We weld conical steel sleeves to the part at their foot, by hand, and each load keeps the welder waiting. We want a welding cell with two six-axis arc welding arms and two work stations that change places, so that one can be loaded while the other is welded.

1. Quantity: 20 cells a year.
2. Work: sleeves of 2 mm sheet steel, 150 mm bore over the lowest 110 mm, narrowing to 134 mm at 260 mm up and to 66 mm at 625 mm up. Each has one seam round its foot and two lengthwise seams. Some sleeves arrive out of round and stand off their former.
3. The stations change places in 4 s or less, and the work returns to the same place within 0.3 mm.
4. Each arm carries 5 kg on a flange to ISO 9409-1-40-4-M6, and reaches at least 1.25 m to its wrist centre.
5. Both torches weld at once, with 200 A each, from 300 mm wire spools. They are cleaned without an operator, and the fume is caught.
6. The sleeve is held with at least 700 N at each clamping point, and stays held if air or power fails.
7. Floor: 3.4 m wide by 5 m long, with everything that the stations sweep. The console, the cabinets and the arms' own working space don't count.
8. Mass: 2.3 t at most, on a plain workshop floor with M12 anchors.
9. Supplies: 400 V three-phase and air at 6 bar. Control cabinets and weld power sources stand apart and plug in.
10. The operator starts a cycle with both hands, to ISO 13851, and has an emergency stop. Nothing may move when the air comes back.
11. Indoor use, with spatter, grinding dust and scale.

---

**What the seams and the floor ask for**

1. Two torches share the foot seam, so the work turns and each torch welds half. Both arms must therefore reach one station, while the operator stands at the other. An opaque screen across the beam must shield the operator from arcs and spatter; the arms must wait outside its sweep. Its size, its inertia and how the beam's hatch and the swing drive's cover come off under it have to be worked out.
2. The load cases are a stretched arm with 5 kg, a beam that reaches its end at full speed, a sleeve that resists its clamp, and 400 A that must get back to the power sources.

**Changing places without moving the arms**

3. The two stations sit on a beam that swings 180° about a vertical axis. A round turntable also works, but one as wide as the beam is long, 1.92 m, weighs about 450 kg in 20 mm plate. The beam is a folded 6 mm steel box, 300 mm wide and 235 deep.
4. The table axes are 1,080 mm apart. Open clamps reach 409 mm from each axis, so below 818 mm they would touch.
5. Arms, beam and torch cleaners stand on one welded skid of 140 x 5 mm square tube, 1,650 x 2,470 mm, so arms and beam keep their places. The tube weighs about 270 kg; a 40 mm plate of that size would weigh 1.28 t.
6. The arms' axes stand 1,333 mm from the inner table's axis. Their reach is 180 + 600 + √(620² + 120²) = 1,412 mm to the wrist centre, and the torch adds to it.

**Returning within 0.3 mm**

7. A pinion of 24 teeth walks round a slewing ring of 128, driven by a 2 kW servo through a 50:1 gearbox. The mesh is set to 0.2 mm of backlash. At the table that is 0.2 x 540/320 = 0.34 mm, too much.
8. So the drive presses a dog on a hard stop, 390 mm from the axis, and the brake holds it there. Each stop is a bought shock absorber with a hard sleeve.

**Holding a sleeve that doesn't fit**

9. Four lever clamps press the sleeve on a tapered mandrel, with 856 N each on a 2 mm wall. A cylinder acting straight on the lever's heel would need 856 x 237/39.7 = 5.1 kN, more than a 100 mm bore gives at 6 bar, and would let go without air.
10. Instead, a 50 mm cylinder pulls two links 2° past their centre. The links carry 856 x 237/30 = 6.8 kN, and a needle roller behind the slide keeps that off the rod.
11. A proud sleeve stops a toggle short of centre, where it is weak. An end cylinder pushes each lever in turn with 1,550 N, 82 mm above its pivot. That adds 1,550 x 82/237 = 536 N at the jaw.

**Keeping 400 A out of the bearings**

12. A laminate disc, a sleeve and bushes insulate each table from its hub, and ceramic dowels drive it. The current leaves through a copper ring and two 40 x 30 mm brushes: 400/24 = 17 A/cm².

**Torque, axis by axis**

Arm masses are estimates.

- A1: the stretched arm is about 55 kg m². The rated 400 N m brings it to 154°/s in 0.4 s; motor and reducer give 3.6 x 141 = 508 N m, and the reducer is good for 490.
- A2: needs about 430 N m held level, from link 13 kg, forearm 28, wrist 8, feeder 9 and load 5. It has 600, the reducer's rating.
- A3: needs about 95 N m and has 230.
- A4 and A5: 5 kg, 150 mm ahead of the flange, needs 5 x 9.81 x 0.265 = 13 N m. Each has 22.
- A6: 5 kg, 100 mm off its axis, needs 4.9 N m. It has 7.
- Tables: balanced about a vertical axis, so only acceleration counts. They use A1's motor and reducer, whose hollow bore passes the air.
- Swing: 6.4 x 50 x 128/24 = 1,707 N m before losses, taken as 1,450.

13. The wrist's three motors sit behind the elbow and drive through concentric shafts. In the wrist, their 5.7 kg would load A3 instead of balancing the forearm.

**Leads that swing with the beam**

14. The beam only swings to and fro, so its supply needs no slip rings. Eight leads hang in an open loop through the hub, untwisted at mid-swing. The shortest turns 90° in 0.725 m, or 124° a metre, against a rating of 180°.
15. Each arm's harness rises through A1's hollow reducer. The tables turn up to 360° each way, so each has a rotary air union with signal rings.

**Making 20 a year**

- Skid, beam, end brackets, console and step: S235 tube and plate, sawn, laser-cut, folded and welded. The main mounting faces are machined after welding, because welding pulls them.
- Arm bodies, 40 of each a year: A356, sand-cast round cores with at least 1.5° of draft, then milled.
- Shafts, pinion, mandrel and clamp slides: C45. The pinion's teeth and the slides' backs are hardened.
- Jaws and cheeks: brass, which spatter hardly sticks to.
- Wrist covers and the lids of the arms' links: sintered PA12.
- Bought: 15 servos with brakes, 14 reducers, swing gearbox, slewing ring, bearings, belts, cylinders, valves, torches, feeders, two torch cleaners and the fume extractor.

**Order of assembly**

1. Weld the skid, machine its pads, paint it, and bolt on supplies, pedestals and outriggers.
2. Bolt down the slewing ring and stops, then the drive plate with gearbox and pinion. Set the backlash.
3. Add the beam, draw its leads up through the hub at mid-swing, and clamp them.
4. Build each table upward from housing to mandrel, then add clamps and end brackets.
5. Build the arms on the bench and bolt each to its pedestal on two dowels.
6. Set console, step and extractor, and connect.

**Service**

- The mandrel unscrews from above with drum and hoses in place.
- Hatches reach the table motors and the beam's leads.
- The swing drive's cover lifts off with everything connected.
- Plugs fill and drain the large reducers in place.

**Check against the brief**

1. 20 a year: met. Apart from jigs, only the castings need tooling of their own, patterns and core boxes.
2. Work: the mandrel has the sleeve's shape, but at 150 mm it leaves a 150 mm bore no play, and the seams shrink on to it: a mandrel that lets the welded sleeve go has to be worked out. The part under the sleeve has no seat or hold in the model, only the cell's own drum; its shape must be asked of the buyer. The foot seam is missed: four 60 mm jaws, 8 mm above it, bar half its 484 mm. The torches must weld the free stretches, which then hold the sleeve, and the rest with the clamps open; their way over the open levers and the current's way back are to be tested. The torches' run along the whole lengthwise seams, and the seating of proud sleeves, are to be tested.
3. Change: 3.1 s worked out with ramps, but without the screen; the creep on to the stop is to be tested. Return within 0.3 mm: to be tested.
4. Arms: 5 kg met by the torques above, with its centre 150 mm ahead of the flange and 100 mm off its axis; bearing life is to be tested. Reach met, with 1,412 mm against 1,250.
5. Welding: brushes and two 50 mm² leads carry 400 A. Heating is to be tested. Spools and cleaners are provided. The extractor's hood stands about 1.2 m from the mandrel. Drawing fume in at 0.5 m/s takes 0.5 x 10 x 1.2² = 7.2 m³/s there, far beyond a 180 mm hose: missed. At 50 mm it takes 0.5 x 10 x 0.05² = 0.0125 m³/s, so torches with suction at the nozzle must take over, with an extractor to suit. Their hoses' way along the arms has to be worked out; catch and shielding gas are to be tested.
6. Clamping: held past centre without air or power, met. The clamp springs 1 mm under 800 N, so a wall 0.1 mm thinner takes off about 80 N. Hot-rolled sheet can be 0.17 mm thin, so a shim that sets 800 N on a 2 mm wall would leave 664 N there, too little. The shim at each jaw is therefore set to 720 N on the thinnest sheet: met when set. But 20/800 = 0.025 mm of wear at the jaw uses up the margin, so a higher setting, with rollers to suit, or an interval for shimming has to be worked out. A 2 mm wall then gets 720 + 0.17 x 800 = 856 N, and the thickest 720 + 0.34 x 800 = 992 N, which puts 992 x 237/30 = 7.8 kN on the roller. At their centre, though, the links press the jaw 65 x (1 - cos 2°) x 237/30 = 0.31 mm further, with 250 N more. That puts 1,242 x 237/30 = 9.8 kN on a roller good for 8.4 kN: too much. A full-complement roller of its size, good for at least 10 kN, must replace it. Passing the centre then takes about 690 N of the cylinder's 820; both ends are to be tested.
7. Floor: about 3.0 x 4.4 m, over the cleaners' gauges, the beam's sweep and the extractor. Met, within 3.4 x 5 m.
8. Mass: estimated at 1.9 t, against 2.3. Met, to be weighed. The skid's feet take 16 M12 anchors; their load, with both arms braking and the beam caught by its stop, has to be worked out.
9. Supplies: met. Sockets on the skid and at each arm's foot take the cabinets' leads, a service unit takes the air at 6 bar, and each torch's weld lead runs straight to its power source.
10. Console: the start buttons' heads are 264 mm apart, where ISO 13851 asks for 260, under hoods, and there is an emergency stop: met. The controller must also see both pressed within 0.5 s, which is to be tested. With latching valves, a clamp caught in mid-stroke would finish its stroke when the air returns. So clamps and end cylinders have valves with an exhausting centre, and after any loss of pressure the controller holds them there until the next two-hand start. No air reaches these cylinders before that: met for them. The torch cleaners' air branches off ahead of those valves, so they could still move: the controller must also keep the service unit's exhaust valve venting until that start. Shut clamps stay past their centres, and open levers lean outward and stay open by their own weight. Vented cylinders would slam at that start, so their speed valves throttle the air going in too; their settings are to be tested.
11. Dirt: covers, lids and scale outlets are provided; life is to be tested.

**Trade-offs I accept**

- A beam that arrives at full speed with its drive off brings about 250 J, before the screen is added. The stop is rated for 230 J in regular use and 400 J in an emergency, so it may catch a fault, not every cycle.
- The mandrel's tip is 1,800 mm up, so the operator lifts each sleeve, 0.238 m² x 15.7 kg/m² = 3.7 kg, over it. A step 250 mm high, with grit in its paint, stands on the floor between a clamp of the outer table and its end bracket. It leaves 1,550 mm, and the beam passes 130 mm above it. So the fence's light curtain must keep the swing off while anyone stands there; its place and the beam's stopping time have to be worked out. Whether that suits every operator is to be tested.
- The arms keep their full ranges and can reach each other and the deck. The controller must keep them apart.
- In a crash, A1's stop pin bends and is renewed.
- Turning A4 also moves A5 and A6 a little, which the controller cancels.

**Not yet fit to load or weld a sleeve**

The model that follows lacks the screen across the beam, a tested way to weld the whole foot seam, a seat for the part, a mandrel that lets the sleeve go, the torches with suction, and the stronger rollers in the clamps. All six hold up its release. Without the screen nobody can load one station while the other is welded, so that need is missed too.

design.py (build123d, millimetres) builds the pieces and their assembly, and ends with product, the parts list, where each made piece names the folder of its shop programs. Its other words: bodies: what moves as one, the first standing still; joins: how the copies of a body hold; joints: a tree, each at 0 in the pose drawn; stops: copies that meet at the end of a range; loops: pins that close a linkage; couples: gears, screws, belts and cables; cables: drawn only; order: each copy with the way it comes from, and how far; show: about six seconds of the product at work; stands: false if it is held, hung or bolted down; mounted: what a wall, door or bench holds; beside: lies by the product; yearly: how many are made in a year; spec: the ratings, loads, sizes and flows of such a product; drives: what moves each axis; tools: tool points with their payload. Part 1 of 7:

FILE: design.py
"""Dual robot welding cell: two six-axis arc welding arms and a two-station swing beam on one skid."""
import math
from bisect import bisect
from collections import defaultdict, namedtuple
from contextlib import contextmanager
from functools import cache
from itertools import accumulate

from build123d import *


X, Y, Z, O = Vector(1, 0, 0), Vector(0, 1, 0), Vector(0, 0, 1), Vector(0, 0, 0)
CUT = Mode.SUBTRACT

# ---------------------------------------------------------------- standards
PITCH = {3: 0.5, 4: 0.7, 5: 0.8, 6: 1, 8: 1.25, 10: 1.5, 12: 1.75, 16: 2, 20: 2.5, 22: 1.5}
CLEAR = {3: 3.4, 4: 4.5, 5: 5.5, 6: 6.6, 8: 9, 10: 11, 12: 13.5, 16: 17.5, 20: 22}  # ISO 273, medium
CAP_HEAD = {3: (5.5, 2.5), 4: (7, 3), 5: (8.5, 4), 6: (10, 5), 8: (13, 6), 10: (16, 8), 12: (18, 10), 16: (24, 14), 20: (30, 17)}  # ISO 4762: head, key
BUTTON_HEAD = {4: (7.6, 2.2, 2.5), 5: (9.5, 2.75, 3), 6: (10.5, 3.3, 4)}  # ISO 7380: head, height, key
LOCK_NUT = {4: (7, 3.2, 5), 6: (10, 5.2, 7)}  # ISO 10511: across flats, height of the thread, height
THICK_WASHER = {8: (8.4, 21, 4), 10: (10.5, 25, 4), 12: (13, 30, 6)}  # DIN 7349, hardened: bore, outside, thickness
BEARING = {6800: (10, 19, 5, 12.9), 6802: (15, 24, 5, 17.9), 6807: (35, 47, 7, 38.8)}  # bore, outside, width, inner ring
PANEL_HOLE, PANEL_THREAD, PANEL_PITCH = 22.5, 22, 1.5  # IEC 60947-5-1 push button hole
FIT, WIDE_FIT = 0.04, 0.15  # play of a pilot, up to 100 and over it, taken off the shaft
TIGHT, DRIVEN, SLIP = 0.01, 0.02, 0.02  # of a bearing in its seat, N7; of a dowel in its hole; its play in the piece that comes off
FINE_DOWEL, SLIM_DOWEL, SMALL_DOWEL, LARGE_DOWEL = (5, 12), (5, 20), (8, 20), (12, 24)  # ISO 2338: diameter and length
LEAD_IN, EDGE_BREAK = 0.5, 0.4  # chamfers: at the mouth of a seat, and on cut edges that a hand meets
STOCK, DRAFT, BLEND = 3, 1.5, 5  # castings: machining stock, draft, and the radius of inside corners


# ---------------------------------------------------------------- features
def polar(r, angle):
    return r * math.cos(math.radians(angle)), r * math.sin(math.radians(angle))


def facing(way, at=O):
    """The plane through a point that looks along way; its x is the piece's x, or y if it looks along x."""
    return Plane(Vector(at), x_dir=Y if abs(way.X) > 0.999 else X - way * way.X, z_dir=way)


def circle_of(count, pcd, at=O, way=Z, start=0):
    """Evenly spaced points on a bolt circle."""
    return [facing(way, at).from_local_coords(polar(pcd / 2, start + 360 * k / count)) for k in range(count)]


def corners_of(wide, long, at=O, way=Z):
    return [facing(way, at).from_local_coords((u * wide / 2, v * long / 2)) for u in (-1, 1) for v in (-1, 1)]


def moved(points, shift):
    return [Vector(p) + shift for p in points]


def disc(d, start, end, way=Z, at=O, mode=Mode.ADD):
    with BuildSketch(facing(way, Vector(at) + way * start)) as outline:
        Circle(d / 2)
    extrude(outline.sketch, amount=end - start, mode=mode)


def block(x0, x1, y0, y1, z0, z1, r=0, mode=Mode.ADD):
    with BuildSketch(Plane(((x0 + x1) / 2, (y0 + y1) / 2, z0))) as outline:
        RectangleRounded(x1 - x0, y1 - y0, r) if r else Rectangle(x1 - x0, y1 - y0)
    extrude(outline.sketch, amount=z1 - z0, mode=mode)


def rectangle(long, wide, r=0):
    return [(-long / 2, -wide / 2, r), (long / 2, -wide / 2, r), (long / 2, wide / 2, r), (-long / 2, wide / 2, r)]


def shape_of(points, r=0):
    """A closed outline; a point's third number, or else r, rounds its corner."""
    area = sum(a[0] * b[1] - a[1] * b[0] for a, b in zip(points, [*points[1:], points[0]]))
    with BuildSketch() as outline:
        Polygon(*[p[:2] for p in (points if area > 0 else points[::-1])], align=None)
        for p in points:
            if radius := p[2] if len(p) > 2 else r:
                fillet(outline.vertices().sort_by_distance(p[:2])[0], radius)
    return outline.sketch


def prism(points, start, end, plane=Plane.XY, r=0, taper=0, mode=Mode.ADD):
    extrude(plane.offset(start) * shape_of(points, r), amount=abs(end - start), dir=plane.z_dir * math.copysign(1, end - start), taper=taper, mode=mode)


def turned(profile, way=Z, at=O, mode=Mode.ADD):
    """Revolves (radius, length) points about an axis."""
    side = facing(way).x_dir
    revolve(Plane(Vector(at), x_dir=side, z_dir=side.cross(way)) * shape_of(profile), Axis(Vector(at), way), mode=mode)


def roof(start, end, half, way, pull, at=O):
    """Trims a casting to ends that stand furthest out at the parting, for draft."""
    crown = half * math.tan(math.radians(DRAFT))
    prism([(start - crown, 0), (start, -half), (end, -half), (end + crown, 0), (end, half), (start, half)], -500, 500, Plane(Vector(at), x_dir=way, z_dir=way.cross(pull)), mode=Mode.INTERSECT)


def boss(d, start, end, way, pull, at=O):
    """A cast round that lies in the parting."""
    with BuildPart() as lug:
        disc(d, start - 5, end + 5, way, at)
        roof(start, end, d / 2 + 1, way, pull, at)
    add(lug.part)


def web(points, ends):
    """A cast web across the parting y = 0, with draft toward both of its ends."""
    with BuildPart() as halves:
        for end in ends:
            prism(points, 0, -end, Plane.XZ, taper=DRAFT)
    add(halves.part)


def cast_lug(points, ends, parting):
    """Stands across the parting, with draft toward both of its ends."""
    with BuildPart() as halves:
        for end in ends:
            prism(points, 0, end, parting, r=4, taper=DRAFT)
    add(halves.part)


def drafted(r, start, end):
    """The radius that r at start has shrunk to at end."""
    return r - abs(end - start) * math.tan(math.radians(DRAFT))


def bent(path, t, r, y0, y1):
    """Sheet of thickness t to the left of a path in XZ, with bends of inner radius r."""
    points = [Vector(p) for p in path]
    ways = [(b - a).normalized() for a, b in zip(points, points[1:])]
    near, far = [], []
    for p, a, b in zip(points, [ways[0], *ways], [*ways, ways[-1]]):
        turn, q = a.cross(b).Z, p + Z.cross(a + b) * (t / (1 + a.dot(b)))
        radii = (0, 0) if abs(turn) < 1e-9 else (r + t, r) if turn > 0 else (r, r + t)
        near.append((p.X, p.Y, radii[0]))
        far.append((q.X, q.Y, radii[1]))
    prism(near + far[::-1], -y1, -y0, Plane.XZ)


def rolled(inner_d, t, high, angle=360):
    """Sheet rolled about z, starting at +x."""
    revolve(Plane.XZ * shape_of([(inner_d / 2, 0), (inner_d / 2 + t, 0), (inner_d / 2 + t, high), (inner_d / 2, high)]), Axis.Z, angle)


def square_tube(side, wall, length):
    with BuildSketch() as section:
        RectangleRounded(side, side, 2 * wall)
        RectangleRounded(side - 2 * wall, side - 2 * wall, wall, mode=CUT)
    extrude(section.sketch, amount=length)


def end_face(piece, way):
    return piece.faces().filter_by(facing(way)).sort_by(Axis(O, way))[-1]


def break_rim(piece, *ways):
    """Breaks the edges round the outermost face that looks each way."""
    chamfer([edge for way in ways for edge in end_face(piece, way).outer_wire().edges()], EDGE_BREAK)


# A machined feature: it looks along way, and reaches depth below its points and high above them.
Cut = namedtuple("Cut", "kind way points size depth high inner pitch", defaults=(0, 0, 0, 0))


def holes(way, points, d, depth, high=0):
    return Cut("hole", way, points, d, depth, high)


def tapped(way, points, m, depth, high=0, fine=0):
    return Cut("tap", way, points, m, depth, high, pitch=fine or PITCH[m])


def reamed(way, points, d, depth, high=0):
    return Cut("ream", way, points, d, depth, high)


def spotfaces(way, floors, d, high):
    return Cut("spot", way, floors, d, 0, high)


def seat(way, floor, d, high, cored=0, fit=True):
    """A round recess, from a hole of the cored diameter."""
    return Cut("seat" if fit else "recess", way, [Vector(floor)], d, 0, high, cored)


def spigot(way, floor, d, high, outside):
    return Cut("spigot", way, [Vector(floor)], outside, 0, high, d)


def faced(way, middle, long, wide, high=3 * STOCK):
    return Cut("face", way, [Vector(middle)], (long, wide), 0, high)


def pocket(way, floor, long, wide, r, high, turn=0):
    return Cut("pocket", way, [Vector(floor)], (long, wide, r), 0, high, turn)


def doweled(way, points, dowel, pressed=False, through=0):
    """Takes half of each dowel, pressed in or with a slip fit."""
    d, long = dowel
    return reamed(way, points, d - DRIVEN if pressed else d + SLIP, (through or long / 2) + 0.5)


def notch(way, point, d=5):
    """An axis's zero: a mastering gauge's pin drops into it, or it lines up with another."""
    return holes(way, [point], d, 0.8, 1)


def drill_depth(cut):
    """Where the full diameter of a cut's drill ends."""
    return cut.depth + {"tap": 2 * cut.pitch + 0.5, "ream": 1}.get(cut.kind, 0)


def drill_size(cut):
    return round({"tap": cut.size - cut.pitch, "ream": round(cut.size) - 0.25}.get(cut.kind, cut.size), 2)


def machine(cuts):
    """Takes the machined features off the piece that is being built."""
    for cut in cuts:
        with BuildPart() as tool:
            if cut.kind in ("hole", "tap", "ream"):
                r, core, end = cut.size / 2, drill_size(cut) / 2, -drill_depth(cut)
                step = [(r, -cut.depth), (core, -cut.depth)] if core < r else []
                turned([(0, cut.high), (r, cut.high), *step, (core, end), (0, end - core / math.tan(math.radians(59)))])
            elif cut.kind == "seat":
                r = cut.size / 2
                turned([(0, 0), (r, 0), (r, cut.high - LEAD_IN), (r + LEAD_IN, cut.high), (0, cut.high)])
            else:
                with BuildSketch():
                    if cut.kind == "face":
                        Rectangle(*cut.size)
                    elif cut.kind == "pocket":
                        long, wide, r = cut.size
                        SlotOverall(long, wide, rotation=cut.inner) if 2 * r >= wide else RectangleRounded(long, wide, r, rotation=cut.inner)
                    else:
                        Circle(cut.size / 2)
                        if cut.kind == "spigot":
                            Circle(cut.inner / 2, mode=CUT)
                extrude(amount=cut.high)
        add([facing(cut.way, p) * tool.part.solid() for p in cut.points], mode=CUT)


ROOT_FILLET = [(0.32, 0.04), (0.11, 0.146), (0, 0.366)]  # as a hob leaves it: above the root and beside the flank, in modules


def gear_outline(module, teeth, backlash):
    """Involute teeth of 20 degrees, the first on +x."""
    pitch, involute = module * teeth / 2, lambda a: math.tan(a) - a
    base, root, tip = pitch * math.cos(math.radians(20)), pitch - 1.25 * module, pitch + module
    half = lambda r: math.degrees((math.pi * module / 2 - backlash) / 2 / pitch + involute(math.radians(20)) - involute(math.acos(min(base / r, 1))))
    start = max(base, root)
    foot = half(root) + math.degrees(ROOT_FILLET[-1][1] * module / root) * (root < start)
    with BuildSketch() as outline:
        with BuildLine():
            for k in range(teeth):
                a = 360 * k / teeth
                for side in (-1, 1):
                    flank = [polar(r, a + side * half(r)) for r in (start, start + 0.4 * (tip - start), tip)]
                    ThreePointArc(*flank)
                    if root < start:
                        fillet_points = [polar(root + up * module, a + side * (half(root) + math.degrees(out * module / root))) for up, out in ROOT_FILLET]
                        Line(flank[0], fillet_points[0])
                        ThreePointArc(*fillet_points)
                Line(polar(tip, a - half(tip)), polar(tip, a + half(tip)))
                Line(polar(root, a + foot), polar(root, a + 360 / teeth - foot))
        make_face()
    return outline.sketch


# ---------------------------------------------------------------- lofted bodies
def section(x, y0, y1, z0, z1, n, mid, slope, side):
    """The outline across X at x: y0 to y1 wide at height mid, z0 to z1 high. n: 2 an ellipse, 3 full, 6 nearly square; (above, below) if they differ. Both halves lean in from mid by slope, the draft."""
    y, half, edges = (y0 + y1) / 2, (y1 - y0) / 2, []
    for high, power in zip((z1 - mid, z0 - mid), n if isinstance(n, tuple) else (n, n)):
        if abs(high) < 1e-6:
            edges.append(Edge.make_line((x, y1, mid), (x, y0, mid)))
            continue
        lean = min(slope * abs(high), 0.6 * half)
        turns = [k * math.pi / 400 for k in range(401)]
        rise = [abs(math.sin(t)) ** (2 / power) if 0 < k < 400 else 0 for k, t in enumerate(turns)]
        fine = [Vector(x, y + (half - lean * r) * math.copysign(abs(math.cos(t)) ** (2 / power), math.cos(t)), mid + high * r) for t, r in zip(turns, rise)]
        run = [0, *accumulate((b - a).length for a, b in zip(fine, fine[1:]))]
        spots = [(bisect(run, s := run[-1] * k / 12) - 1, s) for k in range(1, 12)]
        points = [fine[0], *(fine[i] + (fine[i + 1] - fine[i]) * ((s - run[i]) / (run[i + 1] - run[i])) for i, s in spots), fine[-1]]
        ways = [Vector(0, -lean, way * high).normalized() * (run[-1] / 12) for way in (1, -1)]
        edges.append(Edge.make_spline(points, ways, parameters=list(range(13)), scale=False))
    return Wire([edges[side < 0], Edge.make_line((x, y0, mid), (x, y1, mid))] if side else edges)


def rounded(s, depth, how):
    """Rows that close the end s over depth: a "dome", a barrel about "y" or "z" (which narrows at its tip, for draft), or "flat" with an edge of that radius."""
    x, y0, y1, z0, z1, n, mid = s
    y, out = (y0 + y1) / 2, []
    for f in (0.12, 0.2, 0.3, 0.4, 0.5, 0.6, 0.7, 0.8, 0.87, 0.93, 0.97, 0.99, 1):
        fy, fz = {"dome": (f, f), "y": (1, f), "z": (f, 1 - (1 - f) ** 4 * 1.3), "flat": (1, 1)}[how]
        edge = abs(depth) * (1 - f) * (how == "flat")
        out.append((x + depth * (1 - math.sqrt(1 - f * f)), y + (y0 - y) * fy + edge, y + (y1 - y) * fy - edge, mid + (z0 - mid) * fz + edge, mid + (z1 - mid) * fz - edge, n, mid))
    return out


def even(rows):
    """Rows at even steps, on curves that pass through the given ones and never overshoot them: a loft through uneven sections bulges."""
    flat = [(*r[:5], *(r[5] if isinstance(r[5], tuple) else (r[5], r[5])), r[6]) for r in rows]
    steps = [math.hypot(b[0] - a[0], max(abs(v - u) for u, v in zip(a[1:5], b[1:5]))) for a, b in zip(flat, flat[1:])]
    rates = [[(v - u) / h for u, v in zip(a, b)] for a, b, h in zip(flat, flat[1:], steps)]
    slopes = [rates[0], *([2 * p * q / (p + q) if p * q > 0 else 0 for p, q in zip(a, b)] for a, b in zip(rates, rates[1:])), rates[-1]]
    out, count = [], min(max(round(sum(steps) / 15), 20), 40)
    for i in range(count):
        s, k = i * sum(steps) / (count - 1), 0
        while k < len(steps) - 1 and s > steps[k]:
            s, k = s - steps[k], k + 1
        t, h = s / steps[k], steps[k]
        r = [(1 + 2 * t) * (1 - t) ** 2 * a + t * (1 - t) ** 2 * h * p + t * t * (3 - 2 * t) * b + t * t * (t - 1) * h * q for a, b, p, q in zip(flat[k], flat[k + 1], slopes[k], slopes[k + 1])]
        out.append((*r[:5], (r[5], r[6]), r[7]))
    return out


def laid(rows, wall, start, end, past):
    rows = [(*r[:5], r[5] if len(r) > 5 else 2.5, r[6] if len(r) > 6 else (r[3] + r[4]) / 2) for r in rows]
    if wall:
        slope = lambda k, i: (rows[min(k + 1, len(rows) - 1)][i] - rows[max(k - 1, 0)][i]) / (rows[min(k + 1, len(rows) - 1)][0] - rows[max(k - 1, 0)][0])
        rows = [(r[0], *(r[i] + wall * math.hypot(1, slope(k, i)) * (1 if i % 2 else -1) for i in range(1, 5)), *r[5:]) for k, r in enumerate(rows)]
    for way, how in ((1, start), (-1, end)):
        first, rest = (rows[0], rows[1:]) if way > 0 else (rows[-1], rows[-2::-1])
        first = (first[0] + way * (wall if how else -past * bool(wall)), *first[1:])
        rows = ((rounded(first, way * max(how[0] - wall, 1), how[1]) if how else [first]) + rest)[::way]
    return even(rows)


def body(rows, wall=0.0, start=None, end=None, side=0, past=1.0, draft=1.5, at=Plane.XY):
    """A smooth solid along X through rows (x, y0, y1, z0, z1, n, mid); n and mid may be left off; mid = z0 (a flat bottom) is for solid bodies with square or dome ends only.
    start, end: (depth, "dome", "y", "z" or "flat") closes that end inside the first or last x, round or with an edge radius, and the next row lies further in than depth; None cuts it square and leaves it open.
    With wall: the room inside, which runs past an open end. side: 1 or -1 gives only what lies above or below mid; a room then reaches 1 past it, so that a half shell is the one less the other. at: where X, Y and Z lie."""
    rows = [(*r[:6], r[6] - side * bool(wall)) for r in laid(rows, wall, start, end, past)]
    near = [(rows[max(k - 1, 0)], rows[min(k + 1, len(rows) - 1)]) for k in range(len(rows))]
    steep = [min(math.hypot(1, max(abs(b[1] - a[1]), abs(b[2] - a[2])) / (b[0] - a[0])), 4) for a, b in near]
    return Solid.make_loft([at * section(*r, math.tan(math.radians(draft)) * s, side) for r, s in zip(rows, steep)])


# ================================================================ bought parts
@cache
def make_screw(m, length):
    head, key = CAP_HEAD[m]
    with BuildPart() as screw:
        turned([(0, -length), (0.4 * m, -length), (m / 2, 0.1 * m - length), (m / 2, 0), (head / 2, 0), (head / 2, 0.9 * m), (head / 2 - 0.1 * m, m), (0, m)])
        with BuildSketch(Plane.XY.offset(m)):
            RegularPolygon(key / 2, 6, major_radius=False)
        extrude(amount=-0.55 * m, mode=CUT)
    return screw.part


@cache
def make_button_screw(m, length):
    head, high, key = BUTTON_HEAD[m]
    with BuildPart() as screw:
        turned([(0, -length), (0.4 * m, -length), (m / 2, 0.1 * m - length), (m / 2, 0), (head / 2, 0), (head / 2, 0.15 * high), (0.42 * head, 0.6 * high), (0.62 * key, high), (0, high)])
        with BuildSketch(Plane.XY.offset(high)):
            RegularPolygon(key / 2, 6, major_radius=False)
        extrude(amount=-0.6 * high, mode=CUT)
    return screw.part


def studs(way, *points, mode=Mode.ADD):
    """What holds the parts of one bought unit together."""
    for p in points:
        turned([(0, 0), (4, 0), (4, 3), (6, 3), (6, 6), (0, 6)], way, p, mode)


SET_SCREW, FLAT = (4, 5), 0.5  # thread and length; depth of the flat that it bears on


@cache
def make_set_screw(m, length):
    with BuildPart() as screw:
        turned([(0, -length), (0.4 * m, -length), (m / 2, 0.1 * m - length), (m / 2, 0), (0, 0)])
        with BuildSketch():
            RegularPolygon(m / 4, 6, major_radius=False)
        extrude(amount=-m / 2, mode=CUT)
    return screw.part


def hexagon_nut(m, across, high):
    with BuildSketch() as outline:
        RegularPolygon(across / 2, 6, major_radius=False)
        Circle(m / 2, mode=CUT)
    extrude(outline.sketch, amount=high)


@cache
def make_lock_nut(m):
    across, thread_high, high = LOCK_NUT[m]
    with BuildPart() as nut:
        hexagon_nut(m, across, thread_high)
        turned([(m / 2, thread_high), (0.47 * across, thread_high), (0.4 * across, high), (m / 2, high)])
    return nut.part


@cache
def make_pin(d, length):
    with BuildPart() as pin:
        disc(d, 0, length)
        chamfer(pin.edges().filter_by(GeomType.CIRCLE), 0.6)
    return pin.part


@cache
def make_diamond_pin(d, length):
    """Its head, ground to g6, bears on two lands, a fifth of its diameter wide: it locates along y, and leaves room along x for the scatter of two holes' distance."""
    land, waist, head, neck, shank = d / 10, 0.35 * d, (d - SLIP / 2) / 2, d / 2 - 0.3, length / 2 - 1
    crest = math.sqrt((d / 2) ** 2 - land ** 2)
    with BuildPart() as pin:
        add(make_pin(d, length))
        turned([(neck, shank), (d, shank), (d, length), (head, length), (head, length / 2), (neck, length / 2)], mode=CUT)  # with an undercut for the wheel
        for side in (-1, 1):
            prism([(side * x, y) for x, y in ((waist, 0), (land, crest), (land, d), (d, d), (d, -d), (land, -d), (land, -crest))], shank, length, mode=CUT)
    return pin.part


@cache
def make_ring(bore, outside, wide):
    """A washer, a bush, or one ring of a ball bearing."""
    with BuildPart() as ring:
        disc(outside, 0, wide)
        disc(bore, 0, wide, mode=CUT)
        chamfer(ring.edges().filter_by(GeomType.CIRCLE), 0.25)
    return ring.part


def make_inner_ring(number):
    bore, _, wide, ring = BEARING[number]
    return make_ring(bore, ring, wide)


def make_outer_ring(number):
    _, outside, wide, ring = BEARING[number]
    return make_ring(ring + 0.1, outside, wide)


# Servo motors: the flange's face on z = 0, the shaft toward +z, the plugs on +y. Sizes
Servo = namedtuple("Servo", "side pcd pilot flange m shaft reach stator brake length kw torque kg")
LARGE = Servo(130, 145, 110, 12, 8, 22, 45, 125, 165, 210, 2, 6.4, 9)
MEDIUM = Servo(100, 115, 95, 10, 8, 19, 40, 100, 135, 175, 1.1, 3.6, 5)
SMALL = Servo(70, 82, 50, 8, 5, 14, 40, 85, 115, 150, 0.3, 0.64, 1.9)
SERVO_PILOT, KEY_WIDE, KEY_HIGH, PLUG_D, PLUG_RISE, SERVO_TAIL = 3, 6, 2.5, 20, 34, 12


def servo_bolts(s, at=O, way=Z):
    return circle_of(4, s.pcd, at, way, 45)


def servo_plugs(s):
    """The mouths of the power plug and the resolver plug."""
    return [Vector(0, s.side / 2 + PLUG_RISE, z) for z in (-(s.stator + s.brake) / 2, -(s.brake + s.length) / 2)]


def servo_frame(s, start, end):
    """A length of the motor's frame, its corners fluted for the screws."""
    half, flute = s.side / 2, s.pcd / 8 ** 0.5 - CAP_HEAD[s.m][0] / 2 - 2
    quarter = [(half, flute, 3), (flute, flute, 5), (flute, half, 3)]
    prism([(c * x - k * y, k * x + c * y, r) for c, k in ((1, 0), (0, 1), (-1, 0), (0, -1)) for x, y, r in quarter], start, end)


def servo_plug(mouth):
    turned([(0, -PLUG_RISE - 1), (PLUG_D / 2 + 2, -PLUG_RISE - 1), (PLUG_D / 2 + 2, -20), (PLUG_D / 2, -20), (PLUG_D / 2, -6), (PLUG_D / 2 - 3, 0), (0, 0)], Y, mouth)


@cache
def make_servo_stator(s):
    with BuildPart() as stator:
        block(-s.side / 2, s.side / 2, -s.side / 2, s.side / 2, -s.flange, 0, r=5)
        servo_frame(s, -s.stator, -s.flange)
        disc(2 * pilot_radius(s.pilot), 0, SERVO_PILOT)
        disc(s.shaft + 0.1, -s.stator, SERVO_PILOT, mode=CUT)
        disc(s.side * 0.45 + 1, 9 - s.stator, -s.flange - 9, mode=CUT)
        for p in servo_bolts(s):
            disc(CLEAR[s.m], -s.flange, 0, at=p, mode=CUT)
    return stator.part


@cache
def make_servo_rotor(s):
    with BuildPart() as rotor:
        disc(s.shaft, -s.stator, s.reach)
        disc(s.side * 0.45, 9.1 - s.stator, -s.flange - 9.1)
        disc(SERVO_TAIL, 8 - s.length, -s.stator)
        if s is SMALL:
            block(s.shaft / 2 - FLAT, s.shaft, -s.shaft, s.shaft, 10, s.reach, mode=CUT)
        else:
            block(0, s.shaft / 2 + KEY_HIGH, -KEY_WIDE / 2, KEY_WIDE / 2, 12, s.reach - 3)
    return rotor.part


@cache
def make_servo_brake(s):
    with BuildPart() as brake:
        servo_frame(s, -s.brake, -s.stator)
        chamfer(brake.faces().sort_by(Axis.Z)[-1].edges(), 1)
        servo_plug(servo_plugs(s)[0])
        disc(s.shaft + 1, -s.brake, -s.stator, mode=CUT)
    return brake.part


@cache
def make_servo_resolver(s):
    with BuildPart() as cap:
        servo_frame(s, -s.length, -s.brake)
        chamfer(cap.faces().filter_by(Axis.Z).edges(), 1.5)
        servo_plug(servo_plugs(s)[1])
        disc(SERVO_TAIL + 1, 6 - s.length, -s.brake, mode=CUT)
    return cap.part


# Reducers: the case's flange seats on z = 0, the body goes into a bore below it, the output looks up.
# Each screw circle holds 1.5 times its joint's peak torque or more by friction. Sizes
Reducer = namedtuple("Reducer", "outside flange body depth rim top out_d out pcd count m out_pcd out_count out_m bore offset tail ratio torque kg")
HOLLOW = Reducer(222, 20, 190, 20, 186, 49, 170, 55, 206, 8, 8, 140, 6, 10, 48, 76, 38, 141, 490, 14)
SHOULDER = Reducer(183, 18, 150, 24, 148, 38, 134, 44, 167, 12, 8, 104, 12, 10, 0, 0, 46, 121, 600, 8.9)
ELBOW = Reducer(133, 15, 110, 20, 108, 30, 96, 36, 122, 16, 5, 72, 12, 8, 0, 0, 104, 81, 245, 3.8)
ROLL = Reducer(84, 7, 64, 28, 64, 15, 54, 20, 74, 6, 4, 42, 8, 4, 19, 0, 44, 80, 22, 1)
BEND = Reducer(80, 5, 56, 6, 62, 13, 46, 17, 72, 6, 3, 26, 10, 4, 0, 0, 19, 80, 22, 0.5)
TWIST = Reducer(73, 6, 54, 20, 54, 15, 30, 20, 64, 6, 3, 17, 8, 3, 0, 0, 72, 50, 7, 0.5)
INPUT_D, STUB_D, ROLL_TUBE_SEAT, ROLL_SOCKET = 30, 10, 24, 14
DRIVEN_BY = {HOLLOW: MEDIUM, SHOULDER: LARGE, ELBOW: MEDIUM}
# A cycloidal reducer's grease room is shut by its output's lip seal, an O-ring on its pilot and a shaft seal on its input, and round a hollow one's bore by a
# face seal and a second O-ring. Two windows in its back open it to a fill and a drain port.
INPUT_SEAL, SEAL_SUNK, BORE_SEAL, GREASE_WINDOW, GREASE_WAY, GREASE_PLUG = (INPUT_D, 42, 7), 14, (58, 4), 12, 7, (10, 1, 8)
PILOT_RING, CENTRE_RING = (2, 1.55, 2.7, -8), (4, 2.2, 5, 29)  # cord; the groove's depth, width and place


def grease_port(way, mouth, deep):
    return [tapped(way, [mouth], GREASE_PLUG[0], GREASE_PLUG[2] + 4, 2, GREASE_PLUG[1]), holes(way, [mouth], GREASE_WAY, deep)]


def seal_seat(way, motor_face):
    return seat(way, motor_face - way * SEAL_SUNK, INPUT_SEAL[1], SEAL_SUNK - SERVO_PILOT - 0.5)


def grease_windows(r):
    return [Y * side * round(0.36 * r.body) for side in (-1, 1)]


def pilot_radius(d):
    return (d - (FIT if d <= 100 else WIDE_FIT)) / 2


def case_bolts(r, at=O, way=Z):
    return circle_of(r.count, r.pcd, at, way, 180 / r.count)


def output_bolts(r, at=O, way=Z):
    return circle_of(r.out_count, r.out_pcd, at, way)


def output_thread(r):
    return min(2.5 * r.out_m, r.out - 6)


def bearing_band(r):
    """The main bearing's section: inner and outer radius, lower and upper face."""
    return r.out_d / 2 - 1.5, r.out_d / 2 + 3.5, 2, r.top - 5


def wave_generator(r):
    """Diameter and faces of the input's head: a pinion in the cycloidal units, a wave generator in the others."""
    return (INPUT_D if r in DRIVEN_BY else 0.75 * r.body), max(2 - r.depth, -12), -1


def driven_rim(r):
    """Outer radius of what the input's head turns: a centre gear beside it, or a cup round it."""
    d = wave_generator(r)[0]
    return r.offset - d / 2 - 0.1 if r.offset else d / 2 + 1.1


def input_neck(r):
    return INPUT_D if r in DRIVEN_BY else 32 if r.bore else STUB_D


@cache
def make_reducer_case(r):
    _, race, low, high = bearing_band(r)
    wall, head, pilot = r.out_d / 2 + 0.5, wave_generator(r), pilot_radius(r.body)
    with BuildPart() as case:
        turned([(r.bore / 2, -r.depth), (r.body / 2 - 0.6, -r.depth), (pilot, 0.6 - r.depth), (pilot, 0), (r.outside / 2, 0), (r.outside / 2, r.flange), (r.rim / 2 - FIT / 2, r.flange),
                (r.rim / 2 - FIT / 2, r.top), (race, r.top), (race, r.top - 3), (wall, r.top - 3), (wall, high), (race, high), (race, low), (wall, low), (wall, 0.5), (r.bore / 2, 0.5)])
        disc(input_neck(r) + 0.1, -r.depth, head[1], at=(r.offset, 0, 0), mode=CUT)
        disc(head[0] + 0.1, head[1] - 0.1, head[2] + 0.1, at=(r.offset, 0, 0), mode=CUT)  # an offset input runs in a blind seat
        disc(2 * driven_rim(r) + 0.6, head[1] - 0.1, 0.5, mode=CUT)
        for p in case_bolts(r):
            disc(CLEAR[r.m], 0, r.flange, at=p, mode=CUT)
        if r in DRIVEN_BY:
            _, deep, wide, z = PILOT_RING
            turned([(pilot - deep, z - wide / 2), (pilot + 1, z - wide / 2), (pilot + 1, z + wide / 2), (pilot - deep, z + wide / 2)], mode=CUT)
            for p in grease_windows(r):
                disc(GREASE_WINDOW, -r.depth, 0.5, at=p, mode=CUT)
        if r.offset:
            _, deep, wide, middle = CENTRE_RING
            turned([(middle - wide / 2, -r.depth), (middle + wide / 2, -r.depth), (middle + wide / 2, deep - r.depth), (middle - wide / 2, deep - r.depth)], mode=CUT)
            disc(BORE_SEAL[0], head[1] - BORE_SEAL[1], head[1], mode=CUT)
            machine([doweled(-Z, [X * -r.pcd / 2], SMALL_DOWEL)])  # a dowel lines the input up with its motor
    return case.part


@cache
def make_o_ring(middle, cord):
    with BuildPart() as ring:
        Torus(middle, cord / 2)
    return ring.part


def make_pilot_ring(r):
    cord, deep, *_ = PILOT_RING
    return make_o_ring(pilot_radius(r.body) - deep + cord / 2, cord)


@cache
def make_bore_seal():
    """Its lip is drawn 0.6 into the output, on whose end it runs."""
    inner, outer, deep = HOLLOW.bore / 2 + 0.5, BORE_SEAL[0] / 2, BORE_SEAL[1]
    with BuildPart() as seal:
        turned([(inner, 0), (outer, 0), (outer, deep - 1), (outer - 1, deep + 0.6), (inner + 1, deep + 0.6), (inner, deep - 1)])
    return seal.part


@cache
def make_input_seal():
    """DIN 3760; its lip looks toward +z."""
    lip, outside, wide = INPUT_SEAL[0] / 2, INPUT_SEAL[1] / 2, INPUT_SEAL[2]
    with BuildPart() as seal:
        turned([(lip + 1, 0), (outside, 0), (outside, wide - 0.5), (outside - 0.5, wide), (outside - 1.5, wide), (outside - 1.5, 2), (lip + 2.5, 2), (lip + 2.5, wide - 1), (lip, wide - 1), (lip, wide - 2.5)])
    return seal.part


@cache
def make_reducer_bearing(r):
    inner, outer, low, high = bearing_band(r)
    with BuildPart() as bearing:
        turned([(inner + 0.05, low), (outer, low), (outer, high), (inner + 0.05, high)])
    return bearing.part


@cache
def make_reducer_seal(r):
    lip, outer = r.out_d / 2, bearing_band(r)[1]
    with BuildPart() as seal:
        turned([(lip, r.top - 3), (outer, r.top - 3), (outer, r.top), (lip + 1, r.top)])
    return seal.part


@cache
def make_reducer_output(r):
    race, _, low, high = bearing_band(r)
    edge, rim, (d, skirt, _) = pilot_radius(r.out_d), driven_rim(r), wave_generator(r)
    with BuildPart() as output:
        disc(2 * rim, skirt, 0.4)
        disc(min(2 * rim, r.out_d - 2), 0.4, 1)
        if not r.offset:
            disc(d + 0.2, skirt, -0.9, mode=CUT)
        if r.bore:
            disc(r.bore, skirt, 1, mode=CUT)
        turned([(r.bore / 2, 1), (edge, 1), (edge, low - 0.05), (race, low - 0.05), (race, high + 0.05), (edge, high + 0.05), (edge, r.out - 0.5), (edge - 0.5, r.out), (r.bore / 2, r.out)])
        for p in output_bolts(r):
            disc(r.out_m, r.out - output_thread(r), r.out, at=p, mode=CUT)
    return output.part


def keyed_bore(s, start, end):
    """The servo's shaft slides in by hand, with anti-fretting paste, and drives by its key, DIN 6885."""
    machine([seat(-Z, Z * end, s.shaft + SLIP, end - start)])
    block(0, s.shaft / 2 + KEY_HIGH + 0.2, -(KEY_WIDE + SLIP) / 2, (KEY_WIDE + SLIP) / 2, start, end, mode=CUT)


@cache
def make_reducer_input(r):
    d, low, high = wave_generator(r)
    with BuildPart() as shaft:
        disc(d, low, high)
        disc(input_neck(r), -r.tail, low)
        if r in DRIVEN_BY:
            keyed_bore(DRIVEN_BY[r], -r.tail, DRIVEN_BY[r].reach - 10 - r.tail + 4.5)
        elif r.bore:
            machine([seat(-Z, Z * (ROLL_SOCKET - r.tail), ROLL_TUBE_SEAT + SLIP, ROLL_SOCKET)])  # the drive tube slides in, and turns it by a flat
            block(ROLL_TUBE_SEAT / 2 - 2 * FLAT + SLIP, ROLL_TUBE_SEAT / 2 + 1, -6, 6, 2 - r.tail, ROLL_SOCKET - r.tail)
            disc(r.bore, -r.tail, high, mode=CUT)
        else:
            block(STUB_D / 2 - FLAT, STUB_D, -STUB_D, STUB_D, -r.tail, 12 - r.tail, mode=CUT)
    return shaft.part


# Toothed belts and pulleys, HTD 5M
BELT_PITCH, BELT_WIDE, PULLEY_WIDE, BELT_LAND, BELT_BACK, BELT_TOOTH = 5, 9, 12, 0.57, 1.2, 1.9
Pulley = namedtuple("Pulley", "teeth bore hub hub_long flange", defaults=(1,))
SIDE_PULLEY, MOTOR_PULLEY, BEND_PULLEY, ROLL_PULLEY = Pulley(18, 10, 0, 0), Pulley(24, 14, 26, 16), Pulley(24, 15, 0, 0), Pulley(24, 24, 36, 12)
PLAIN_PULLEY = SIDE_PULLEY._replace(flange=0)  # a side belt is hooked on its flanged pulley, and slides on to this one
REAR_BELT, BEND_BELT, TWIST_BELT = (57, 24), (85, 18), (70, 18)  # teeth of the belt and of its two pulleys


def belt_centres(belt):
    return (belt[0] - belt[1]) * BELT_PITCH / 2


def pitch_radius(teeth):
    return teeth * BELT_PITCH / (2 * math.pi)


def pulley_screw(p):
    return PULLEY_WIDE + p.hub_long / 2 if p.hub else PULLEY_WIDE / 2


@cache
def make_pulley(p):
    land, step = pitch_radius(p.teeth) - BELT_LAND, 360 / p.teeth
    with BuildPart() as pulley:
        prism([polar(r, (k + f) * step) for k in range(p.teeth) for r, f in ((land, -0.35), (land - 2.1, -0.24), (land - 2.1, 0.24), (land, 0.35))], p.flange, PULLEY_WIDE - p.flange)
        if p.flange:
            for z in (0, PULLEY_WIDE - p.flange):
                disc(round(2 * land + 5), z, z + p.flange)
        if p.hub:
            disc(p.hub, PULLEY_WIDE, PULLEY_WIDE + p.hub_long)
        disc(p.bore - TIGHT * (p is ROLL_PULLEY), 0, PULLEY_WIDE + p.hub_long, mode=CUT)  # that one holds a bearing
        disc(SET_SCREW[0], 0, land + 3, X, (0, 0, pulley_screw(p)), CUT)
    return pulley.part


@cache
def make_belt(belt):
    """Round a pulley at the origin and another along +x; a tooth lies at its -x end."""
    r, centres = pitch_radius(belt[1]), belt_centres(belt)

    def point(s, out):
        s = (s + math.pi * r / 2) % (belt[0] * BELT_PITCH)
        far, s = divmod(s, math.pi * r + centres)
        x, y = polar(r + out, 90 + math.degrees(s / r)) if s < math.pi * r else (s - math.pi * r, -r - out)
        return (centres - x, -y) if far else (x, y)

    tooth = [(-1.4, 0.1 - BELT_LAND), (-0.8, -BELT_LAND - BELT_TOOTH), (0.8, -BELT_LAND - BELT_TOOTH), (1.4, 0.1 - BELT_LAND)]
    with BuildPart() as loop:
        with BuildSketch(Plane.XY.offset((PULLEY_WIDE - BELT_WIDE) / 2)):
            with Locations((centres / 2, 0)):
                SlotCenterToCenter(centres, 2 * (r + BELT_BACK))
            Polygon(*[point(k * BELT_PITCH + s, out) for k in range(belt[0]) for s, out in tooth], align=None, mode=CUT)
        extrude(amount=BELT_WIDE)
    return loop.part


# A side belt's tensioner lies across the belt, along y, and slides inward on two screws whose heads lie under the belt
TENSIONER_T, TENSIONER_TRAVEL, TENSIONER_BOLTS, ROLLER = 3, 14, [Vector(0, -9), Vector(0, 1)], (8.1, 18, 10)
ROLLER_AT = Vector(0, pitch_radius(SIDE_PULLEY.teeth) + BELT_BACK + ROLLER[1] / 2, 6.5)


@cache
def make_tensioner_slide():
    with BuildPart() as slide:
        block(-7, 7, TENSIONER_BOLTS[0].Y - 7, ROLLER_AT.Y + 6, 0, TENSIONER_T, r=6)
        block(-CLEAR[4] / 2, CLEAR[4] / 2, TENSIONER_BOLTS[0].Y - 3, TENSIONER_BOLTS[1].Y + TENSIONER_TRAVEL + 3, 0, TENSIONER_T, r=2, mode=CUT)
        turned([(0, TENSIONER_T - ROLLER_AT.Z), (5, TENSIONER_T - ROLLER_AT.Z), (5, 0), (4, 0), (4, ROLLER[2]), (0, ROLLER[2])], Z, ROLLER_AT)
    return slide.part


# Mitre gears, module 1.5: the apex at the origin, the hub toward +z
MITRE_TEETH, MITRE_TOE, MITRE_HEEL, MITRE_BACK, MITRE_SCREW = 20, 10, 14, 28, 20
MITRE_FLANK = [(39.8, 0.33), (45, 0.235), (49, 0.095)]  # cone angle, and half the tooth's thickness in pitches


def mitre_hub(bore):
    return {8: 16, 10: 20, 15: 24}[bore]  # the smallest runs between the toes of a cross shaft's gear, 2 clear of them


@cache
def make_mitre_gear(bore):
    tooth = [(cone, -half) for cone, half in MITRE_FLANK] + MITRE_FLANK[::-1]
    with BuildPart() as gear:
        for z in (MITRE_TOE, MITRE_HEEL):
            with BuildSketch(Plane.XY.offset(z)):
                Polygon(*[polar(z * math.tan(math.radians(cone)), (k + f) * 360 / MITRE_TEETH) for k in range(MITRE_TEETH) for cone, f in tooth], align=None)
        loft(ruled=True)
        disc(bore + 2.5, MITRE_HEEL, MITRE_BACK)
        disc(mitre_hub(bore), MITRE_HEEL + 3, MITRE_BACK - 1)
        disc(bore, 0, MITRE_BACK, mode=CUT)
        disc(SET_SCREW[0], 0, MITRE_HEEL, X, (0, 0, MITRE_SCREW), CUT)
    return gear.part


TWIST_SHAFT_D, COUPLING_D, COUPLING_LONG, COUPLING_SCREWS = 8, 26, 36, (10, 28)


@cache
def make_coupling():
    with BuildPart() as coupling:
        turned([(SMALL.shaft / 2, 0), (COUPLING_D / 2, 0), (COUPLING_D / 2, COUPLING_LONG), (TWIST_SHAFT_D / 2, COUPLING_LONG), (TWIST_SHAFT_D / 2, 20.5), (SMALL.shaft / 2, 20.5)])
        for z in COUPLING_SCREWS:
            disc(SET_SCREW[0], 0, COUPLING_D, X, (0, 0, z), CUT)
    return coupling.part


@cache
def make_buffer():
    with BuildPart() as buffer:
        turned([(0, -8), (3, -8), (3, 0), (12, 0), (12, 14, 6), (0, 14)])
    return buffer.part


GAUGE_THREAD, GAUGE_PITCH, SHORT_GAUGE, LONG_GAUGE = 8, 1, 15, 25


def gauge_thread(way, point, wall):
    return tapped(way, [point], GAUGE_THREAD, wall + 2 * GAUGE_PITCH, fine=GAUGE_PITCH)


@cache
def make_gauge(reach):
    """Mastering cartridge with its cap: a dial gauge on its sprung pin finds the notch that passes under it."""
    with BuildPart() as gauge:
        turned([(0, -reach), (GAUGE_THREAD / 2 - 0.6, -reach), (GAUGE_THREAD / 2, 0.6 - reach), (GAUGE_THREAD / 2, 0), (6, 0), (6, 16, 1.5), (0, 16)])
    return gauge.part


GREASE_NIPPLE_D = 6  # thread, major diameter
GREASE_NIPPLE_DEEP = 5.5  # length of the thread
GREASE_NIPPLE_AF = 7  # hexagon, across flats
GREASE_NIPPLE_BODY = 3  # height of the hexagon
GREASE_NIPPLE_ANGLE = 0  # the head's lean from the thread's axis
GREASE_NIPPLE_Z = 3  # height at which the head's axis leaves the thread's
GREASE_NIPPLE_OUT = 0  # along the head's axis to its foot
GREASE_NIPPLE_HEAD = 6.5  # diameter of the head's bead, which the coupler grips


def make_grease_nipple_nipple():
    lean = math.radians(GREASE_NIPPLE_ANGLE)
    along = (math.sin(lean), 0, math.cos(lean))
    with BuildPart() as nipple:
        Cylinder(GREASE_NIPPLE_D / 2, GREASE_NIPPLE_DEEP, align=(Align.CENTER, Align.CENTER, Align.MAX))
        chamfer(nipple.edges().group_by(Axis.Z)[0], 0.6)
        with BuildSketch():
            RegularPolygon(GREASE_NIPPLE_AF / 2, 6, major_radius=False, rotation=30)  # a flat faces +x
        extrude(amount=GREASE_NIPPLE_BODY)
        with BuildSketch(Plane(origin=(0, 0, GREASE_NIPPLE_Z), x_dir=(along[2], 0, -along[0]), z_dir=(0, -1, 0))):  # half the head
            f = GREASE_NIPPLE_OUT
            Polygon((0, 0), (3, 0), (3, f), (2.45, f + 1.4), (2.45, f + 2.8), (GREASE_NIPPLE_HEAD / 2, f + 3.8), (GREASE_NIPPLE_HEAD / 2, f + 4.9), (1.6, f + 7.5), (0, f + 7.5), align=None)
        revolve(axis=Axis((0, 0, GREASE_NIPPLE_Z), along))
        with Locations(Plane(origin=(0, 0, GREASE_NIPPLE_Z), x_dir=(along[2], 0, -along[0]), z_dir=along).offset(GREASE_NIPPLE_OUT + 7.5)):
            Cylinder(1, 1, mode=Mode.SUBTRACT)
            with Locations((0, 0, -0.9)):
                Sphere(0.9)  # the ball that closes it
        with Locations((0, 0, -GREASE_NIPPLE_DEEP)):
            Cylinder(1.25, GREASE_NIPPLE_DEEP + GREASE_NIPPLE_Z, align=(Align.CENTER, Align.CENTER, Align.MIN), mode=Mode.SUBTRACT)
    return nipple.part


TIE_BORE, TIE_WIDE, TIE_T = 20, 4.8, 1.3


@cache
def make_cable_tie():
    with BuildPart() as tie:
        disc(TIE_BORE + 2 * TIE_T, -TIE_WIDE / 2, TIE_WIDE / 2)
        block(-TIE_BORE / 2 - 6, -TIE_BORE / 2, -4, 4, -4, 4, r=1)
        disc(TIE_BORE, -TIE_WIDE, TIE_WIDE, mode=CUT)
    return tie.part


EYE_SHANK = 17


@cache
def make_eye_bolt():
    """DIN 580, M10."""
    with BuildPart() as eye:
        turned([(0, -EYE_SHANK), (5, -EYE_SHANK), (5, 0), (12.5, 0), (12.5, 3.5), (3, 8), (0, 8)])
        with Locations(Location((0, 0, 22.5), (90, 0, 0))):
            Torus(17.5, 5)
    return eye.part


@cache
def make_grommet(hole, wall):
    """The wall lies below z = 0."""
    r = hole / 2
    with BuildPart() as grommet:
        turned([(r - 2, -wall - 2), (r, -wall - 2), (r + 1.5, -wall), (r, -wall), (r, 0), (r + 2.5, 0), (r + 2.5, 2, 1), (r - 2, 2)])
    return grommet.part


LUG_PALM, LUG_WIRE = 1.7, Vector(18, 0, 2.75)


@cache
def make_earth_lug():
    with BuildPart() as lug:
        prism([(-4.75, -4.75, 4.5), (10, -4.75), (10, 4.75), (-4.75, 4.75, 4.5)], 0, LUG_PALM)
        disc(2 * LUG_WIRE.Z - 0.1, 9, LUG_WIRE.X, X, Z * LUG_WIRE.Z)
        disc(5.3, 0, LUG_PALM, mode=CUT)
    return lug.part


STANDOFF_HIGH = 10


@cache
def make_standoff():
    with BuildPart() as standoff:
        with BuildSketch():
            RegularPolygon(2.75, 6, major_radius=False)
        extrude(amount=STANDOFF_HIGH)
        disc(3, -6, 0)
        disc(3, 3, STANDOFF_HIGH, mode=CUT)
    return standoff.part


PANEL_NUT, PANEL_REACH, COLLAR, BUTTON_DEEP, STOP_DEEP = 5, 14, 11, 26, 47
PANEL_NUTS = {16: ("Small panel nut", 19), PANEL_THREAD: ("Panel nut", 27), 32: ("Large panel nut", 36)}  # by thread: name, across flats
# No plug fits another's socket: thread, bore, and the angles of the keys
SOCKETS = {"Weld socket": (22, 13, (0,)), "Power socket A": (22, 19, (0, 80)), "Power socket B": (22, 19, (0, 120)), "Power socket C": (22, 19, (0, 160)),
           "Signal socket A": (32, 29, (0, 100)), "Signal socket B": (32, 29, (0, 140)), "Data socket": (16, 11, (45,))}

@cache
def make_panel_nut(m):
    with BuildPart() as nut:
        hexagon_nut(m, PANEL_NUTS[m][1], PANEL_NUT)
    return nut.part


def panel_body(m=PANEL_THREAD):
    turned([(0, -PANEL_REACH), (m / 2, -PANEL_REACH), (m / 2, 0), (m / 2 + 3.75, 0), (m / 2 + 3.75, COLLAR, 1), (0, COLLAR)])


def socket_hole(name):
    return SOCKETS[name][0] + PANEL_HOLE - PANEL_THREAD


@cache
def make_socket(name):
    m, bore, keys = SOCKETS[name]
    with BuildPart() as socket:
        panel_body(m)
        disc(m + 1, COLLAR, 26)
        disc(bore, 14, 26, mode=CUT)
        for angle in keys:
            disc(3, 14, 26, at=polar(bore / 2, angle))
    return socket.part


MOTOR_SOCKET_HOLE, MOTOR_SOCKET_BOLTS, MOTOR_SOCKET_T = (86, 35), corners_of(103, 32), 4  # rectangular connector, size 16 B


@cache
def make_motor_socket():
    with BuildPart() as socket:
        prism(rectangle(113, 43, 3), 0, MOTOR_SOCKET_T)
        prism(rectangle(93, 43, 4), MOTOR_SOCKET_T, 29)
        prism(rectangle(84, 34, 2), 18, 29, mode=CUT)
        prism(rectangle(83, 33, 2), -PANEL_REACH, 0)
        for p in MOTOR_SOCKET_BOLTS:
            disc(CLEAR[4], 0, MOTOR_SOCKET_T, at=p, mode=CUT)
    return socket.part


@cache
def make_button_body(deep):
    with BuildPart() as button:
        panel_body()
        block(-7, 7, -7, 7, -deep, -PANEL_REACH, r=1)  # contact block
        studs(-Z, Z * COLLAR, mode=CUT)
    return button.part


@cache
def make_button_cap(mushroom):
    with BuildPart() as cap:
        turned([(0, 0), (14, 0), (14, 15), (20, 17), (20, 23, 3), (0, 25)] if mushroom else [(0, 0), (12, 0), (12, 6, 1.5), (0, 6)])
        studs(-Z, O)
    return cap.part


@cache
def make_air_valve():
    with BuildPart() as valve:
        panel_body()
        prism([(-14, -62, 4), (14, -62, 4), (14, 22, 13), (-14, 22, 13)], 0, 14)
        turned([(0, 14), (15, 14), (12, 40, 4), (0, 40)])
    return valve.part


# Collision sensor and torch, along z from the tool flange and along x in the wrist's frame
ISO_PCD, ISO_RIM, ISO_PILOT, ISO_DEEP, ISO_PIN = 40, 50, 25, 6, 6  # ISO 9409-1-40-4-M6: 50 h8, 25 H7, 6 H7
SENSOR_D, SENSOR_BASE, SENSOR_LONG, SENSOR_FLOOR, SENSOR_BOLTS = 76, 32, 70, 10, (-12, 12)
TORCH_AXIS, TORCH_REAR, TORCH_FRONT, TORCH_SADDLE, TORCH_BOLTS = 97, 170, 375, 64, (268, 292)
NECK_BEND, NECK_R, NECK_ANGLE, NECK_END, NOZZLE_LONG = 440, 90, 28, 40, 70
SENSOR_PINS, TORCH_PINS = [Vector(9, 21), Vector(-9, -21)], [Vector(261, 9), Vector(299, -9)]


def flange_bolts(z):
    return circle_of(4, ISO_PCD, (0, 0, z), start=45)


@cache
def make_sensor_base():
    with BuildPart() as base:
        turned([(ISO_PILOT / 2 - 1, 0), (ISO_PILOT / 2 - 1, -1.5), ((ISO_PILOT - FIT) / 2, -1.5), ((ISO_PILOT - FIT) / 2, 0), (32, 0), (32, 8), (36, 10), (36, 20), (34, 21), (34, 24), (36, 25), (36, SENSOR_BASE), (0, SENSOR_BASE), (0, 0)])
        machine([holes(Z, flange_bolts(SENSOR_FLOOR), CLEAR[6], SENSOR_FLOOR), spotfaces(Z, flange_bolts(SENSOR_FLOOR), 11, SENSOR_BASE)])
        disc(ISO_PIN, 0, 7, at=(ISO_PCD / 2, 0, 0), mode=CUT)
    return base.part


@cache
def make_sensor_head():
    with BuildPart() as head:
        turned([(0, SENSOR_BASE), (SENSOR_D / 2, SENSOR_BASE), (SENSOR_D / 2, 58, 4), (28, SENSOR_LONG), (0, SENSOR_LONG)])
        machine([spotfaces(Z, flange_bolts(SENSOR_BASE), 11, SENSOR_LONG)])
        for y in SENSOR_BOLTS:
            disc(6, SENSOR_LONG - 14, SENSOR_LONG, at=(0, y, 0), mode=CUT)
        machine([doweled(Z, moved(SENSOR_PINS, Z * SENSOR_LONG), FINE_DOWEL)])
    return head.part


def neck_path():
    with BuildLine(Plane.XZ) as path:
        Line((TORCH_FRONT, TORCH_AXIS), (NECK_BEND, TORCH_AXIS))
        bend = CenterArc((NECK_BEND, TORCH_AXIS - NECK_R), NECK_R, 90, -NECK_ANGLE)
        PolarLine(bend @ 1, NECK_END, -NECK_ANGLE)
    return path.wire()


NOZZLE_WAY = X.rotate(Axis.Y, NECK_ANGLE)
NOZZLE_ROOT = Vector(NECK_BEND, 0, TORCH_AXIS - NECK_R) + Z.rotate(Axis.Y, NECK_ANGLE) * NECK_R + NOZZLE_WAY * NECK_END


@cache
def make_torch_body():
    with BuildPart() as torch:
        turned([(0, TORCH_REAR), (18, TORCH_REAR), (25, TORCH_REAR + 15), (25, 335), (21, 340), (21, TORCH_FRONT, 4), (0, TORCH_FRONT)], X, (0, 0, TORCH_AXIS))
    return torch.part


@cache
def make_torch_holder():
    with BuildPart() as holder:
        turned([(25, 256), (33, 256, 2), (33, 304, 2), (28, 304), (28, 312), (30, 312), (30, 335, 2), (25, 335)], X, (0, 0, TORCH_AXIS))
        block(256, 304, -15, 15, TORCH_SADDLE - 8, TORCH_AXIS - 26)
        for x in TORCH_BOLTS:
            disc(6, 0, 13, at=(x, 0, TORCH_SADDLE - 8), mode=CUT)
        machine([doweled(-Z, moved(TORCH_PINS, Z * (TORCH_SADDLE - 8)), FINE_DOWEL)])
    return holder.part


@cache
def make_torch_neck():
    path = neck_path()
    with BuildPart() as neck:
        with BuildSketch(facing(X, (TORCH_FRONT, 0, TORCH_AXIS))):
            Circle(10)
        sweep(path=path)
    return neck.part


@cache
def make_torch_nozzle():
    with BuildPart() as nozzle:
        turned([(0, 0), (12, 0), (12, NOZZLE_LONG - 18), (9.5, NOZZLE_LONG), (8, NOZZLE_LONG), (8, 30), (3, 30), (3, NOZZLE_LONG - 3), (0, NOZZLE_LONG - 3)], NOZZLE_WAY, NOZZLE_ROOT)
    return nozzle.part


# Wire feeder, standing on z = 0 with its outlet toward +x
FEEDER_HALF, FEEDER_HIGH, FEEDER_SIDES, FEEDER_LUG, FEEDER_OUTLET = 115, 195, (-75, 30, 88), 5, Vector(135, -25, 150)
FEEDER_BOLTS, FEEDER_CATCHES = corners_of(252, 116), [(x, FEEDER_SIDES[1], 100) for x in (-80, 80)]


@cache
def make_feeder_body():
    with BuildPart() as feeder:
        block(-FEEDER_HALF - 20, FEEDER_HALF + 20, -70, 70, 0, FEEDER_LUG, r=6)
        prism([(-FEEDER_HALF, FEEDER_LUG), (FEEDER_HALF, FEEDER_LUG), (FEEDER_HALF, FEEDER_HIGH, 25), (-FEEDER_HALF, FEEDER_HIGH, 25)], -FEEDER_SIDES[1], -FEEDER_SIDES[0], Plane.XZ)
        for x in (-55, 55):
            block(x - 16, x + 16, -45, 20, FEEDER_HIGH, FEEDER_HIGH + 24, r=6)  # lid hinges
        disc(44, FEEDER_HALF, FEEDER_OUTLET.X, X, (0, FEEDER_OUTLET.Y, FEEDER_OUTLET.Z))
        disc(70, FEEDER_HALF, FEEDER_HALF + 25, X, (0, -10, 70))  # feed motor
        disc(18, -FEEDER_HALF - 20, -FEEDER_HALF, X, (0, 0, 70))  # wire inlet
        studs(-Y, *FEEDER_CATCHES, mode=CUT)
        for p in FEEDER_BOLTS:
            disc(CLEAR[6], 0, FEEDER_LUG, at=p, mode=CUT)
    return feeder.part


@cache
def make_feeder_lid():
    with BuildPart() as lid:
        prism([(-FEEDER_HALF, FEEDER_LUG), (FEEDER_HALF, FEEDER_LUG), (FEEDER_HALF, FEEDER_HIGH), (45, FEEDER_HIGH), (15, FEEDER_HIGH - 18), (-45, FEEDER_HIGH - 18), (-70, FEEDER_HIGH), (-FEEDER_HALF, FEEDER_HIGH)],
              -FEEDER_SIDES[2], -FEEDER_SIDES[1], Plane.XZ, r=14)
        fillet(lid.faces().sort_by(Axis.Y)[-1].edges(), 9)
        turned([(0, 0), (24, 0), (21, 14, 5), (0, 14)], Y, (0, FEEDER_SIDES[2], 105))
        block(FEEDER_HALF, FEEDER_HALF + 6, FEEDER_SIDES[1] + 4, FEEDER_SIDES[1] + 24, 40, 70, r=2)  # its catch
        studs(-Y, *FEEDER_CATCHES)
    return lid.part


SPOOL_D, SPOOL_WIDE, SPOOL_PCD, SPOOL_GLAND_LONG = 345, 125, 60, 45
SPOOL_GLAND_AT = Vector(-18, -SPOOL_D / 2 - 9, 62)


@cache
def make_spool_case():
    """Holds a 300 spool; its hub stands on z = 0."""
    r = SPOOL_D / 2
    with BuildPart() as case:
        turned([(0, 0), (r - 8, 0, 12), (r - 3, 45), (r, 45), (r, 55), (r - 3, 55), (r - 10, SPOOL_WIDE, 18), (0, SPOOL_WIDE)])
        for y in (-r, r):
            block(-30, 30, y - 9, y + 9, 30, 75, r=4)  # hinge and catch
        for p in circle_of(3, SPOOL_PCD):
            disc(8, 0, 16, at=p, mode=CUT)
        studs(Y, SPOOL_GLAND_AT, mode=CUT)
    return case.part


@cache
def make_spool_gland():
    """Takes the wire's conduit."""
    with BuildPart() as gland:
        turned([(0, 0), (11, 0), (11, 22), (8, 26), (8, SPOOL_GLAND_LONG), (0, SPOOL_GLAND_LONG)])
        studs(-Z, O)
    return gland.part


# ================================================================ the arm: x forward, y to its left, z up
SHOULDER_AT = Vector(180, 0, 400)  # A2, from the middle of the foot
LINK_LONG, FOREARM_RISE, FOREARM_LONG, HAND_LONG = 600, 120, 620, 115
WALL = 7  # of the castings

# ---------------------------------------------------------------- base
FOOT_D, FOOT_SQUARE, FOOT_HIGH, FOOT_BOLTS, FOOT_FACE = 330, 306, 26, 254, 24
TAIL_END, TAIL_WIDE = -292, 196
COLUMN_SEAT, COLUMN_TOP = 220, 264  # A1: the reducer's flange and the motor's flange
BASE_DECK = COLUMN_SEAT - HOLLOW.out
BASE_TOP, BASE_CEILING, BASE_D = BASE_DECK + 4, BASE_DECK - 20, 204
LOWER_BAND, UPPER_BAND = (312, FOOT_HIGH, 128), (320, 124, COLUMN_SEAT + 12)  # inner diameter, lower and upper edge
BAND_T, BAND_SCREWS, LOWER_BAND_SCREW, UPPER_BAND_SCREW = 2, (30, 150, 270), FOOT_HIGH + 8, COLUMN_SEAT + 6
HARNESS_HOLE, HARNESS_HIGH, HARNESS = 44, 88, [(16, -11), (10, 11)]  # the motor and the signal cable: diameter, place across
JUNCTION_X, JUNCTION_HALF, JUNCTION_HIGH, JUNCTION_T, JUNCTION_FOOT, JUNCTION_LONG = -229, 68, 104, 2, 24, 114
JUNCTION_BOLTS, BASE_EARTH = corners_of(84, 166), Vector(10, -61)
BOARD_SIZE, BOARD_T, BOARD_HOLE = (90, 110), 1.6, 3.2
BOARD_INLET, RESOLVER_PLUGS = Vector(-34, 28), [Vector(29, 13 * k - 32.5) for k in range(6)]
BOARD_BOLTS = corners_of(BOARD_SIZE[0] - 10, BOARD_SIZE[1] - 10)
TAIL_AT = Vector(JUNCTION_X, 0, FOOT_FACE)
FOOT_PINS, HARNESS_SLEEVE = [Y * 135, Y * -135], (43, HOLLOW.bore - 1, COLUMN_SEAT + HOLLOW.depth - BASE_CEILING)
# A1's end stop: a buffer on a pin under the column meets a block of the base 2 degrees past each end of the range. The pin bears the drive's peak torque, 6 kN,
A1_STOP_AT, A1_STOP_SHANK, A1_STOP_NECK, A1_STOP_DEEP, A1_BUFFER = Vector(-134, 0, COLUMN_SEAT), (36, 60), (20, 126), 38, (19.4, 40, 36)  # shank and neck: diameter, and where each ends
A1_STOP_BLOCK = [polar(r, angle) for r, angle in ((80, -15.5), (153, -15.5), (153, 15.5), (80, 15.5))]
ZERO_MARK, ZERO_ANGLE = 3, 240  # A1's zero marks, one in each band
